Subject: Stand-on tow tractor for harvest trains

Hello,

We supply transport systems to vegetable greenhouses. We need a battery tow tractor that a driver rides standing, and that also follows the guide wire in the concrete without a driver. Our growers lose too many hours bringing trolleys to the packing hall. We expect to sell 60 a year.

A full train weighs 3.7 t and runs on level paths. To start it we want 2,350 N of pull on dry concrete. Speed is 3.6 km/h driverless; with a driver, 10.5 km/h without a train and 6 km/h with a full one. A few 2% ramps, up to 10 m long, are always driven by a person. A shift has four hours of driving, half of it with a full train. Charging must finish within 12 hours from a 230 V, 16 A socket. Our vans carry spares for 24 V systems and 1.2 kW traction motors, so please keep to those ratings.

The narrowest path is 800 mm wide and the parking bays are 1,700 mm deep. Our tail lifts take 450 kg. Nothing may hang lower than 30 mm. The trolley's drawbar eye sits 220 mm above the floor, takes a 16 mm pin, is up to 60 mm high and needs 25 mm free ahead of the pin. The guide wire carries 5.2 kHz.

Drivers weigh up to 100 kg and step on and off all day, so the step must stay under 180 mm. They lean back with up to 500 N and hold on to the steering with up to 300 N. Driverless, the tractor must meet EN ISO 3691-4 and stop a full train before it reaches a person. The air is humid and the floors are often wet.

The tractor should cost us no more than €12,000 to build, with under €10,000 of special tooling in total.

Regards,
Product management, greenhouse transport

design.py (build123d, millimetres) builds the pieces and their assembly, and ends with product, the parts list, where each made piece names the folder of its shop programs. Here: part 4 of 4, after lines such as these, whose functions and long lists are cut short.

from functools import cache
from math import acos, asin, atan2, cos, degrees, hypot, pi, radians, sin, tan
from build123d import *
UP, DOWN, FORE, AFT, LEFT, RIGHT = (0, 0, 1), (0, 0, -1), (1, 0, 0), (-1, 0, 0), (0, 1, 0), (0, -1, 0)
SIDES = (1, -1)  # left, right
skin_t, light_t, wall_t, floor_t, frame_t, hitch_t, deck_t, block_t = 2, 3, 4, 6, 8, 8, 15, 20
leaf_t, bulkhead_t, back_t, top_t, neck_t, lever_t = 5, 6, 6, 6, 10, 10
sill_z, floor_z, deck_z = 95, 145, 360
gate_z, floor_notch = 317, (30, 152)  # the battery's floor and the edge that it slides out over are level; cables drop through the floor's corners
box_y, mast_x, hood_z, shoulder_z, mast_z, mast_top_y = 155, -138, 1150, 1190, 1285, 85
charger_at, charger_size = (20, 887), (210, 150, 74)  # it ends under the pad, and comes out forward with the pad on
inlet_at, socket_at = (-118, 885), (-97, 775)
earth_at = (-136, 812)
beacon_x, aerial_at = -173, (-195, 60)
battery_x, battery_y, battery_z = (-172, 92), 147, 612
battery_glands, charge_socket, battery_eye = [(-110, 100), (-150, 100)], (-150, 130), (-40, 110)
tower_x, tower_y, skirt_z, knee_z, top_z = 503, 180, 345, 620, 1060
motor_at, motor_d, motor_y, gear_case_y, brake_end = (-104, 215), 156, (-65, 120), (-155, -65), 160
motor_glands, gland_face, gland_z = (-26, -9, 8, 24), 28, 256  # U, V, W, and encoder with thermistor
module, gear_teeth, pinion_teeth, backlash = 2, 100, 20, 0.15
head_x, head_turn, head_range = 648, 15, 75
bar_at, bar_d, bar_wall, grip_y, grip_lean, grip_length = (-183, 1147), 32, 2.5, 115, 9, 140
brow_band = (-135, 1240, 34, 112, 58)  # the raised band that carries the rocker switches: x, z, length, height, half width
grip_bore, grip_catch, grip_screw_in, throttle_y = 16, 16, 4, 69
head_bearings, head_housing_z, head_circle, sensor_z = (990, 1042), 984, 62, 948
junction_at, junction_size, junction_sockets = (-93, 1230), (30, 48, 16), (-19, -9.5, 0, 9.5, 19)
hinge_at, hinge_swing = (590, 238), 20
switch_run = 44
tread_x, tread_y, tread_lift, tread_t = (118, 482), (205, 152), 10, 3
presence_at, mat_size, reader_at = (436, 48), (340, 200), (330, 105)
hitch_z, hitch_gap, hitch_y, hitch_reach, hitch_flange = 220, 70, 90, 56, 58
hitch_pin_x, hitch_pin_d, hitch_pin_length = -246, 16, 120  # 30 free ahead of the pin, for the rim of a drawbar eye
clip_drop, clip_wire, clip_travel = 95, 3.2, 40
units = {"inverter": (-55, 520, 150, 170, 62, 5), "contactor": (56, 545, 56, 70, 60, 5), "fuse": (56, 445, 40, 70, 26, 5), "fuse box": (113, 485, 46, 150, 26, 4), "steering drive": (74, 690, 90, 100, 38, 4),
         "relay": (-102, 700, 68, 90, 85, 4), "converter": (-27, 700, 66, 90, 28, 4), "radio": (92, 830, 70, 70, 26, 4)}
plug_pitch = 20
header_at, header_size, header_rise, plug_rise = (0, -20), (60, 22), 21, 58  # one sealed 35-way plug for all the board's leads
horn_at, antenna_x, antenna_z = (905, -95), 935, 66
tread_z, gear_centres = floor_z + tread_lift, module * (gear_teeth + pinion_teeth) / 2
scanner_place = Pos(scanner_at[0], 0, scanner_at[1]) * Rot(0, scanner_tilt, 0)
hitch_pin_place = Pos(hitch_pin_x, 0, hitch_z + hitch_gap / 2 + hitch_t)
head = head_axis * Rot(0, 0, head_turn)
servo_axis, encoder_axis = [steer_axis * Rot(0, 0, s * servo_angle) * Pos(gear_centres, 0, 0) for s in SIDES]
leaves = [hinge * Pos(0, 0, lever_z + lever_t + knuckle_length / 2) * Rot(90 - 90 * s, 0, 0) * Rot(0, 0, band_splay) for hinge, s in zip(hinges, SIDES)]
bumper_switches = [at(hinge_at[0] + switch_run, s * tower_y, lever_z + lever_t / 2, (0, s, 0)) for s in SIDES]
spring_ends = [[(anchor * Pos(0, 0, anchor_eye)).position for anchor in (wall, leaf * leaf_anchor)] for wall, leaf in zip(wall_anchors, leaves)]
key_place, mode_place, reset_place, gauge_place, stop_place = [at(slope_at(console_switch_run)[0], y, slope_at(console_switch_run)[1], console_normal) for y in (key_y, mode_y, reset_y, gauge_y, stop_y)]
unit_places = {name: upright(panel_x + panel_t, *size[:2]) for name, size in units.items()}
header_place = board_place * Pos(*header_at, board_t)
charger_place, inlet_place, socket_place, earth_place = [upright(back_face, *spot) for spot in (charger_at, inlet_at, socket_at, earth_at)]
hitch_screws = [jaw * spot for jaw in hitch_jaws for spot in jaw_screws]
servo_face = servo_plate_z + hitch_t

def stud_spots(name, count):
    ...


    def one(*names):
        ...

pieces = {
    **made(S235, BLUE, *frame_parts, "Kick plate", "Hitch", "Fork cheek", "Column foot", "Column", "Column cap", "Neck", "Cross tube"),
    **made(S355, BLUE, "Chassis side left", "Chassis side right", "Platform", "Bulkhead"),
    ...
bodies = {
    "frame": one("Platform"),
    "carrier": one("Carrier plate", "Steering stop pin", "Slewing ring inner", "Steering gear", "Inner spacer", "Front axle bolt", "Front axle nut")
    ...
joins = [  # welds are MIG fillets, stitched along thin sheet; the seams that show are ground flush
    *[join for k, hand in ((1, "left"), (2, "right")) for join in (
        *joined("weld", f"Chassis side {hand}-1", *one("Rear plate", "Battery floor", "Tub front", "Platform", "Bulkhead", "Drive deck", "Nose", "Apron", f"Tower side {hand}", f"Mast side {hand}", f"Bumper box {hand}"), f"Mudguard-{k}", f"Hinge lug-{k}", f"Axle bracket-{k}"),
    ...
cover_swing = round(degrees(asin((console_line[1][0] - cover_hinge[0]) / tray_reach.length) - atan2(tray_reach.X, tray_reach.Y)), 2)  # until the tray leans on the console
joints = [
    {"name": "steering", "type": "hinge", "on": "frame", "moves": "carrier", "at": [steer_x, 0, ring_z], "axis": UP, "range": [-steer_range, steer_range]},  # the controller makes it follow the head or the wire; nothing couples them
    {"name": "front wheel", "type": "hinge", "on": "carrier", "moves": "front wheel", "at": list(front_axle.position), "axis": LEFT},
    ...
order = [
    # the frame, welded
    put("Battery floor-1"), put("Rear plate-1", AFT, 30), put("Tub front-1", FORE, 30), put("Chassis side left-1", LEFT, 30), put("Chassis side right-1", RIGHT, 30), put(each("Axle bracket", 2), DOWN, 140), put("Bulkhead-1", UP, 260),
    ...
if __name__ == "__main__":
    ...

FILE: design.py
    def cable(d, finish, *way):
        """A cable along straight runs, bent round their corners at 3.4 diameters; a name in the way puts what follows on that body."""
        body, corners = "frame", []
        for point in way:
            if isinstance(point, str):
                body = point
            else:
                corners.append((body, point.position if isinstance(point, Location) else Vector(point)))
        runs = [(b - a).normalized() for (_, a), (_, b) in zip(corners, corners[1:])]
        points = [(*corners[0], runs[0])]
        for (body, corner), before, after in zip(corners[1:], runs, runs[1:]):
            back = 3.4 * d * tan(radians(before.get_angle(after) / 2))
            points += [(body, corner - before * back, before), (body, corner + after * back, after)] if back > 1.5 else [(body, corner, (before + after).normalized())]
        return {"d": d, "finish": finish, "through": [[body, [round(v, 2) for v in point], [round(v, 4) for v in run]] for body, point, run in [*points, (*corners[-1], runs[-1])]]}

    def stud(name, count, k, out):
        """A unit's power stud, and the corner that lies out in front of it."""
        end = unit_places[name] * Pos(*stud_spots(name, count)[k], units[name][4] + 8)
        return end, end * Pos(0, 0, out)

    def lug(name, count, k):
        """The ring lug on a unit's stud, for a cable that runs along the plate."""
        return unit_places[name] * Pos(*stud_spots(name, count)[k], units[name][4] + 12)

    def plug(name, pin, out, row=0):
        end = unit_places[name] * Pos(pin, units[name][3] / 2 - 16 - row * plug_pitch, units[name][4] + 10)
        return end, end * Pos(0, 0, out)

    def nth_plug(name, leads, lead, across, pitch, out):
        """The place of a lead among a unit's plugs, so many to a row."""
        row, column = divmod(leads.index(lead), across)
        return plug(name, (column - (across - 1) / 2) * pitch, out, row)

    def relay(lead, out):
        leads = ("stop", "reset", "mode", "board", "supply", "charger", "release", "mat", "steering", "contactor", "scanner", "reader", "right bumper", "inverter", "left bumper", "spare")
        return nth_plug("relay", leads, lead, 4, 10, out)

    def fused(lead, out):
        leads = ("board", "key", "relay", "gauge", "converter", "inverter", "steering plus", "steering minus")
        return nth_plug("fuse box", leads, lead, 2, 14, out)

    def header(lead, out):
        row, column = divmod(("horn", "head sensor", "head", "radio", "supply", "relay", "can", "antenna", "brake", "beacon").index(lead), 5)
        end = header_place * Pos(12 * (column - 2), 5 - 10 * row, plug_rise)
        return end, end * Pos(0, 0, out)

    def into(ends):
        return ends[::-1]

    def behind(place, depth, side=0, out=45):
        return place * Pos(side, 0, -depth), place * Pos(side, 0, -depth - out)

    def riser(y, top):
        """From under the deck up through its left cable way, and on up in front of the electrical plate."""
        return (564, y, 120), (564, y, 365), (641, y, 440), (641, y, top)

    def to_tower(lane, y, top):
        """From the tub's left cable way along the platform, and up into the tower."""
        return (68, lane, 120), (392, lane, 120), (484, y, 120), *riser(y, top)

    def from_mast(y, lane, rise):
        """Down behind the battery, over its floor to the side and forward to the floor's open corner."""
        return (gap_x, y, gate_z + rise), (gap_x, lane, gate_z + rise), (68, lane, gate_z + rise)

    def through_duct(y, x):
        """Along the duct under the platform, and up through the deck."""
        return (255, y, 120), (x, y, 120), (x, y, 378)

    def in_head(*points):
        return ["head", *(head * Pos(*point) for point in points)]

    def in_bar(*points):
        return ["head", *(head * Pos(bar_at[0], 0, bar_at[1]) * Rot(0, grip_lean, 0) * Pos(*point) for point in points)]

    RED, DARK, GREY, AMBER = "red rubber", "black rubber", "grey rubber", "orange rubber"
    gap_x, lead_z = battery_x[0] - 8, battery_z + 43
    rocker_back, socket_x, socket_z = brow_band[4] - 12, junction_at[0] - junction_size[0] / 2, junction_at[1] + junction_size[2] / 2

    # Supply rails
    #   24 V, 180 Ah battery with its own 175 A fuse > 175 A connector > 150 A fuse > contactor > inverter (200 A peak, 25 mm2)
    #   24 V from the 150 A fuse (16 mm2) > fuse box: 25 A > steering drive (20 A peak, 4 mm2);  10 A > key switch (1.5 mm2) > back to the box's switched fuses:
    #     5 A vehicle board (2.8 A with brake and horn), 3 A safety relay (1.3 A with scanner, switches and contactor coil), 3 A inverter key input, 3 A converter, 3 A gauge (1 mm2 each)
    #   12 V, 5 A converter > radio;  5 V, 0.5 A on the vehicle board > controller, wire antenna, head sensor, throttles
    #   230 V, 16 A inlet, earthed to the mast on a bare spot > charger > 24 V, 20 A into the battery's charge socket, which is fused at 30 A (4 mm2)
    #   Power leads are single cores; each of the others is one sheath round all the cores of its plug
    # Loads and sensors
    #   traction motor, 1.2 kW: inverter U, V, W (16 mm2);  its encoder and thermistor: the inverter's plug, which derates from 120 C;  brake, 1 A: board, through a contact of the safety relay
    #   steering servo, 150 W, and its encoder: steering drive, which checks that against the steering encoder and stops the tractor if they part by 3 degrees
    #   CAN, with 24 V: board > inverter > steering drive > safety relay > tag reader
    #   board's plug: antenna, head sensor, beacon, horn, radio, and the head's junction (two throttles, four rocker contacts and the grip switch, each on its own core)
    #   safety relay, an input pair each: emergency stop, both bumper switches, scanner, mat, mode switch, reset button, charger's inhibit contact, brake release switch, contactor's mirror contact, motor speed
    #   its outputs: contactor coil, inverter's torque off, brake feed, steering drive's torque off, scanner's field set
    # Stops
    #   Mains on the charger, or a released brake, bars driving. Any driverless stop drops contactor, inverter and brake; steering goes on until standstill, and is then cut too
    #   In hand mode a stop drops the brake, and the motor brakes along until standstill, easing off if the wheels slow faster than a full train can; contactor and inverter drop then, or at once if the speed does not fall
    #   Without a driver on the mat the speed is held to 1 m/s. The brake's 1,180 N stops a full train from that in 1.73 m on dry concrete; on wet the tyres slip and it takes 1.95 m. The scanner's protective field is 2.5 m
    #   Its 4 m warning field slows the train to 0.3 m/s, from which it stops in 0.19 m, inside the bumper's stroke. Over 1 m/s needs hand mode and the mat
    #   The steering encoder's angle limits the speed in bends, in both modes: 10.5 km/h up to 10 degrees, 6 km/h at 29, 3.6 km/h at 57, 2.3 km/h at 75; the servo turns in no further than the speed allows
    #   In hand mode the reset button, held down, lets the driver back and steer away from a tripped bumper or scanner at 0.3 m/s
    cables = [
        *[cable(11, colour, (x, socket_at[0], 693), (x, socket_at[0], lead_z), (*gland, lead_z), (*gland, battery_z + 5)) for colour, x, gland in zip((DARK, RED), (-156, -184), battery_glands)],
        cable(11, RED, (-195, -84, 792), (-195, -26, 792), *from_mast(-26, -180, 8), (68, -180, 114), (150, -180, 114), *through_duct(-76, 548), (553, 46, 378), lug("fuse", 2, 0)),
        cable(11, DARK, (-195, -84, 776), (-195, -44, 776), *from_mast(-44, -195, 21), (68, -195, 114), (150, -195, 114), *through_duct(-91, 570), (589, -115, 420), lug("inverter", 5, 0)),
        cable(11, RED, *stud("fuse", 2, 1, 76), *into(stud("contactor", 2, 1, 42))),
        cable(11, RED, *stud("contactor", 2, 0, 40), *into(stud("inverter", 5, 4, 38))),
        *[cable(9, AMBER, (gland_face, y, gland_z), (62, y, gland_z), (62, y, 120), (140, y, 120), *through_duct(lane, 570), (589, 30 * k - 85, 420), lug("inverter", 5, k + 1)) for k, (y, lane) in enumerate(zip(motor_glands, (-58, -42, -26)))],
        cable(5, GREY, (gland_face, motor_glands[3], gland_z), (62, motor_glands[3], gland_z), (62, motor_glands[3], 120), (140, motor_glands[3], 120), *through_duct(-12, 570), (612, -12, 420), (612, -40, 540), *into(plug("inverter", 5, 25))),
        cable(5, DARK, (motor_at[0], brake_end, 245), (motor_at[0], 185, 245), (20, 148, 245), (68, 148, 245), *to_tower(148, 70, 740), *into(header("brake", 60))),
        cable(4, GREY, (motor_at[0] - 14, brake_end, 255), (motor_at[0] - 14, 194, 255), (20, 155, 255), (68, 155, 255), *to_tower(155, 77, 660), *into(relay("release", 40))),
        cable(9, RED, lug("fuse", 2, 1), lug("fuse box", 2, 0)),
        cable(6, DARK, *stud("inverter", 5, 0, 40), (620, -70, 395), (600, 124, 395), *into(stud("fuse box", 2, 1, 36))),
        cable(5, RED, *fused("steering plus", 50), *into(stud("steering drive", 4, 0, 40))),
        cable(5, DARK, *fused("steering minus", 58), *into(stud("steering drive", 4, 1, 48))),
        cable(8, AMBER, *stud("steering drive", 4, 3, 62), servo_axis * Pos(88, 0, servo_face + 156), servo_axis * Pos(50, 0, servo_face + 156)),
        cable(4, GREY, servo_axis * Pos(0, 0, servo_face + 204), servo_axis * Pos(0, 0, servo_face + 260), *into(plug("steering drive", 22, 50))),
        cable(5, GREY, encoder_axis * Pos(0, 0, servo_face + 68), encoder_axis * Pos(0, 0, 500), (720, -110, 580), (660, 0, 690), *into(plug("steering drive", 10, 60))),
        cable(5, GREY, *header("can", 70), *into(plug("inverter", -10, 62))),
        cable(5, GREY, *plug("inverter", 35, 40), *into(plug("steering drive", -6, 56))),
        cable(5, GREY, *plug("steering drive", -20, 66), *into(relay("steering", 26))),
        cable(5, RED, *fused("key", 26), (577, 128, 900), *into(behind(key_place, 42))),
        cable(5, RED, *fused("board", 40), (591, 106, 770), *into(header("supply", 34))),
        cable(5, RED, *fused("relay", 54), (630, 20, 650), *into(relay("supply", 30))),
        cable(4, RED, *fused("gauge", 33), (584, 136, 880), *into(behind(gauge_place, 40))),
        cable(4, RED, *fused("converter", 46), (597, 20, 640), *into(plug("converter", -8, 30))),
        cable(4, RED, *fused("inverter", 62), *into(plug("inverter", 20, 30))),
        cable(4, DARK, *plug("converter", 8, 22), *into(plug("radio", -12, 32))),
        cable(5, DARK, *behind(stop_place, 42), (680, -60, 860), *into(relay("stop", 50))),
        cable(4, GREY, *behind(reset_place, 42), (650, -100, 860), *into(relay("reset", 40))),
        cable(4, GREY, *behind(mode_place, 42), (630, -100, 860), *into(relay("mode", 28))),
        cable(4, DARK, *relay("contactor", 34), *into(plug("contactor", 0, 36))),
        cable(5, DARK, *relay("inverter", 20), *into(plug("inverter", -30, 36))),
        cable(4, DARK, *relay("board", 18), *into(header("relay", 42))),
        cable(4, GREY, bumper_switches[0] * Pos(0, 0, -30), (hinge_at[0] + switch_run, 110, 120), *riser(110, 640), *into(relay("left bumper", 46))),
        cable(4, GREY, bumper_switches[1] * Pos(0, 0, -30), (hinge_at[0] + switch_run, -110, 120), (572, -108, 120), (572, -108, 355), (640, -148, 440), (640, -148, 620), *into(relay("right bumper", 30))),
        cable(5, GREY, scanner_place * Pos(-4, 30, -20), scanner_place * Pos(-4, 85, -20), (919, 108, 305), (919, 108, 430), (720, 0, 660), *into(relay("scanner", 60))),
        cable(5, GREY, (antenna_x, 82, antenna_z), (antenna_x, 82, 80), (antenna_x + 5, 104, 120), (antenna_x + 5, 104, 240), (911, 116, 300), (911, 116, 420), (740, 10, 700), *into(header("antenna", 110))),
        cable(4, DARK, (*horn_at, skirt_z + 36), (*horn_at, 450), (740, -70, 700), *into(header("horn", 120))),
        cable(5, GREY, (reader_at[0] + 42, 90, 120), (420, 90, 120), (484, 63, 120), *riser(63, 650), *into(relay("reader", 52))),
        cable(4, GREY, (*presence_at, floor_z - floor_t - 2), (*presence_at, 120), (484, 56, 120), *riser(56, 670), *into(relay("mat", 34))),
        cable(4, DARK, (-192, 60, charger_at[1] - charger_size[1] / 2), (-192, 60, 700), *from_mast(60, 162, 6), *to_tower(162, 84, 680), *into(relay("charger", 56))),
        cable(5, DARK, (beacon_x, 0, mast_z), (beacon_x, 0, 1200), (-189, 136, 1010), (-189, 136, 700), (-189, 68, 630), *from_mast(68, 169, 13), *to_tower(169, 91, 760), *into(header("beacon", 50))),
        cable(5, DARK, (*aerial_at, mast_z - 8), (*aerial_at, 1200), (-196, 143, 1020), (-196, 143, 690), (-196, 76, 620), *from_mast(76, 176, 20), *to_tower(176, 98, 780), *into(plug("radio", 12, 78))),
        cable(4, GREY, *plug("radio", 0, 62), *into(header("radio", 26))),
        cable(4, GREY, (head_x - 26, 0, sensor_z - 10), (head_x - 48, 0, sensor_z - 10), (head_x - 40, -40, 870), *into(header("head sensor", 30))),
        cable(7, DARK, *header("head", 60), (head_x, 0, 895), (head_x, 0, 940), *in_head((0, 0, 1100), (-5, 17, 1170), (-5, 17, 1222), (-46, 17, 1222), (socket_x + junction_size[0], 17, socket_z))),
        *[cable(3, DARK, *in_head((brow_band[0], s * rocker_back, socket_z), (brow_band[0], s * junction_sockets[4], socket_z), (socket_x, s * junction_sockets[4], socket_z))) for s in SIDES],
        cable(3, DARK, *in_bar((-2, -grip_y - 4, grip_length), (-2, -grip_y - 4, -7), (-2, -25, -7), (-2, -25, 45)), *in_head((-140, 0, socket_z), (socket_x, 0, socket_z))),
        *[cable(3, DARK, *in_bar((2, s * throttle_y, bar_d / 2 + 3.5), (2, s * throttle_y, 2), (2, s * 25, 2), (2, s * 25, 45)), *in_head((-140, s * junction_sockets[3], socket_z), (socket_x, s * junction_sockets[3], socket_z))) for s in SIDES],
        cable(7, DARK, (-192, inlet_at[0], inlet_at[1] - 31), (-192, inlet_at[0], 826), (-192, charger_at[0] - charger_size[0] / 2, 826)),
        cable(3, "green rubber", inlet_place * Pos(earth_at[0] - inlet_at[0], -31, 2.5), earth_place * Pos(0, 17, 2.5)),
        cable(7, DARK, (charge_socket[0], 100, charger_at[1] - charger_size[1] / 2), (charge_socket[0], 100, 770), (*charge_socket, 690), (*charge_socket, battery_z + 5)),
        cable(2, "stainless steel", hitch_screws[3] * Pos(0, 0, 10), hitch_screws[3] * Pos(0, 0, 24), (hitch_pin_x - 4, 90, 120), (hitch_pin_x - 8, 70, hitch_pin_place.position.Z - clip_drop), "hitch clip", hitch_pin_place * Pos(-8, 46, -clip_drop)),  # tether
    ]

    product = {
        "name": "Wire-guided greenhouse tow tractor",
        "yearly": 60,
        "pieces": pieces,
        "bodies": bodies,
        "joins": joins,
        "joints": joints,
        "stops": [
            {"joint": "head", "at": head_range - head_turn, "between": one("Head stop pin", "Top plate")},
            {"joint": "head", "at": -head_range - head_turn, "between": one("Head stop pin", "Top plate")},
            *[{"joint": f"{hand} bumper hinge", "at": angle, "between": [f"Switch lever-{k}", f"Chassis side {hand}-1"]} for k, hand in ((1, "left"), (2, "right")) for angle in (0, hinge_swing)],
            {"joint": "hitch pin.slide", "at": 0, "between": one("Hitch pin", "Hitch")},
            {"joint": "battery cover", "at": 0, "between": one("Battery cover", "Mast side left")},
            {"joint": "battery cover", "at": cover_swing, "between": one("Tray", "Console")}],
        "springs": [{"copy": "Bumper band-1", **{end: [f"{hand} bumper hinge", list((leaf * Pos(20, leaf_t / 2, 0)).position)] for end, hand, leaf in zip(("from", "to"), ("left", "right"), leaves)}},
                    *[{"copy": f"Bumper spring-{k}", "from": ["frame", list(wall)], "to": [f"{hand} bumper hinge", list(leaf)]} for k, hand, (wall, leaf) in zip((1, 2), ("left", "right"), spring_ends)]],
        "bends": [one("Hitch clip", "Hitch pin")],
        "couples": [
            {"follows": "steering pinion", "drive": "steering", "ratio": -gear_teeth / pinion_teeth, "between": one("Steering pinion", "Steering gear")},
            {"follows": "encoder pinion", "drive": "steering", "ratio": -gear_teeth / pinion_teeth, "between": one("Encoder pinion", "Steering gear")}],
        # One motor drives both rear wheels through the differential, half the torque to each: 8.2 N m x 25 x 0.92 rated (1,100 N at 3.6 km/h), 17.4 N m for 20 s (2,350 N).
        # Above 3.6 km/h its field is weakened, and the torque falls at 1.2 kW up to 10.5 km/h.
        # The driven axle carries 285 kg, and a pull of 2,350 N adds to that: on dry concrete (0.7) the tyres grip 2,430 N without a driver and 2,850 N with one
        "drives": [
            *[{"joint": f"{hand} wheel", "by": ["Transaxle-1", f"Half shaft-{k}"], "rated": 94, "peak": 200, "speed": 983, "brake": True} for k, hand in ((1, "left"), (2, "right"))],
            {"joint": "steering", "by": one("Steering servo", "Servo shaft"), "rated": 90, "peak": 180, "speed": 60}],
        "tools": [{"on": "Tread plate-1", "at": [sum(tread_x) / 2, 0, tread_z + tread_t], "payload_kg": 100}],
        "rolls": {"along": FORE, "wheels": [["front wheel", "Front tyre-1"], ["left wheel", "Rear tyre-1"], ["right wheel", "Rear tyre-2"]], "driven_by": "left wheel"},
        "carries": [{"on": ["Tread plate-1"], "newtons": 1000}],
        "cables": cables,
        "order": order,
        "show": [
            {"move": {"hitch clip": clip_travel}, "seconds": 0.3},
            {"move": {"hitch pin.slide": 110}, "seconds": 0.4},
            {"move": {"hitch pin.slide": 0}, "seconds": 0.4},
            {"move": {"hitch clip": 0, "head": -head_turn}, "seconds": 0.3},
            {"move": {"left wheel": 330}, "seconds": 2, "light": True},
            {"move": {"steering": 60, "head": 60 - head_turn}, "seconds": 1},
            {"move": {"steering": -60, "head": -60 - head_turn}, "seconds": 1.2},
            {"move": {"steering": 0, "head": -head_turn}, "seconds": 0.7},
            {"move": {"left wheel": 530}, "seconds": 1.2}],
        "spec": {"size": [1470, 700, 1430], "grams": 385000, "volts": 24, "watts": 1200,
                 "loads": [{"on": "Hitch-1", "newtons": 2350, "way": AFT, "at": [hitch_pin_x, 0, hitch_z]}, *[{"joint": f"{hand} wheel", "newton_metres": 200} for hand in ("left", "right")]]},
    }
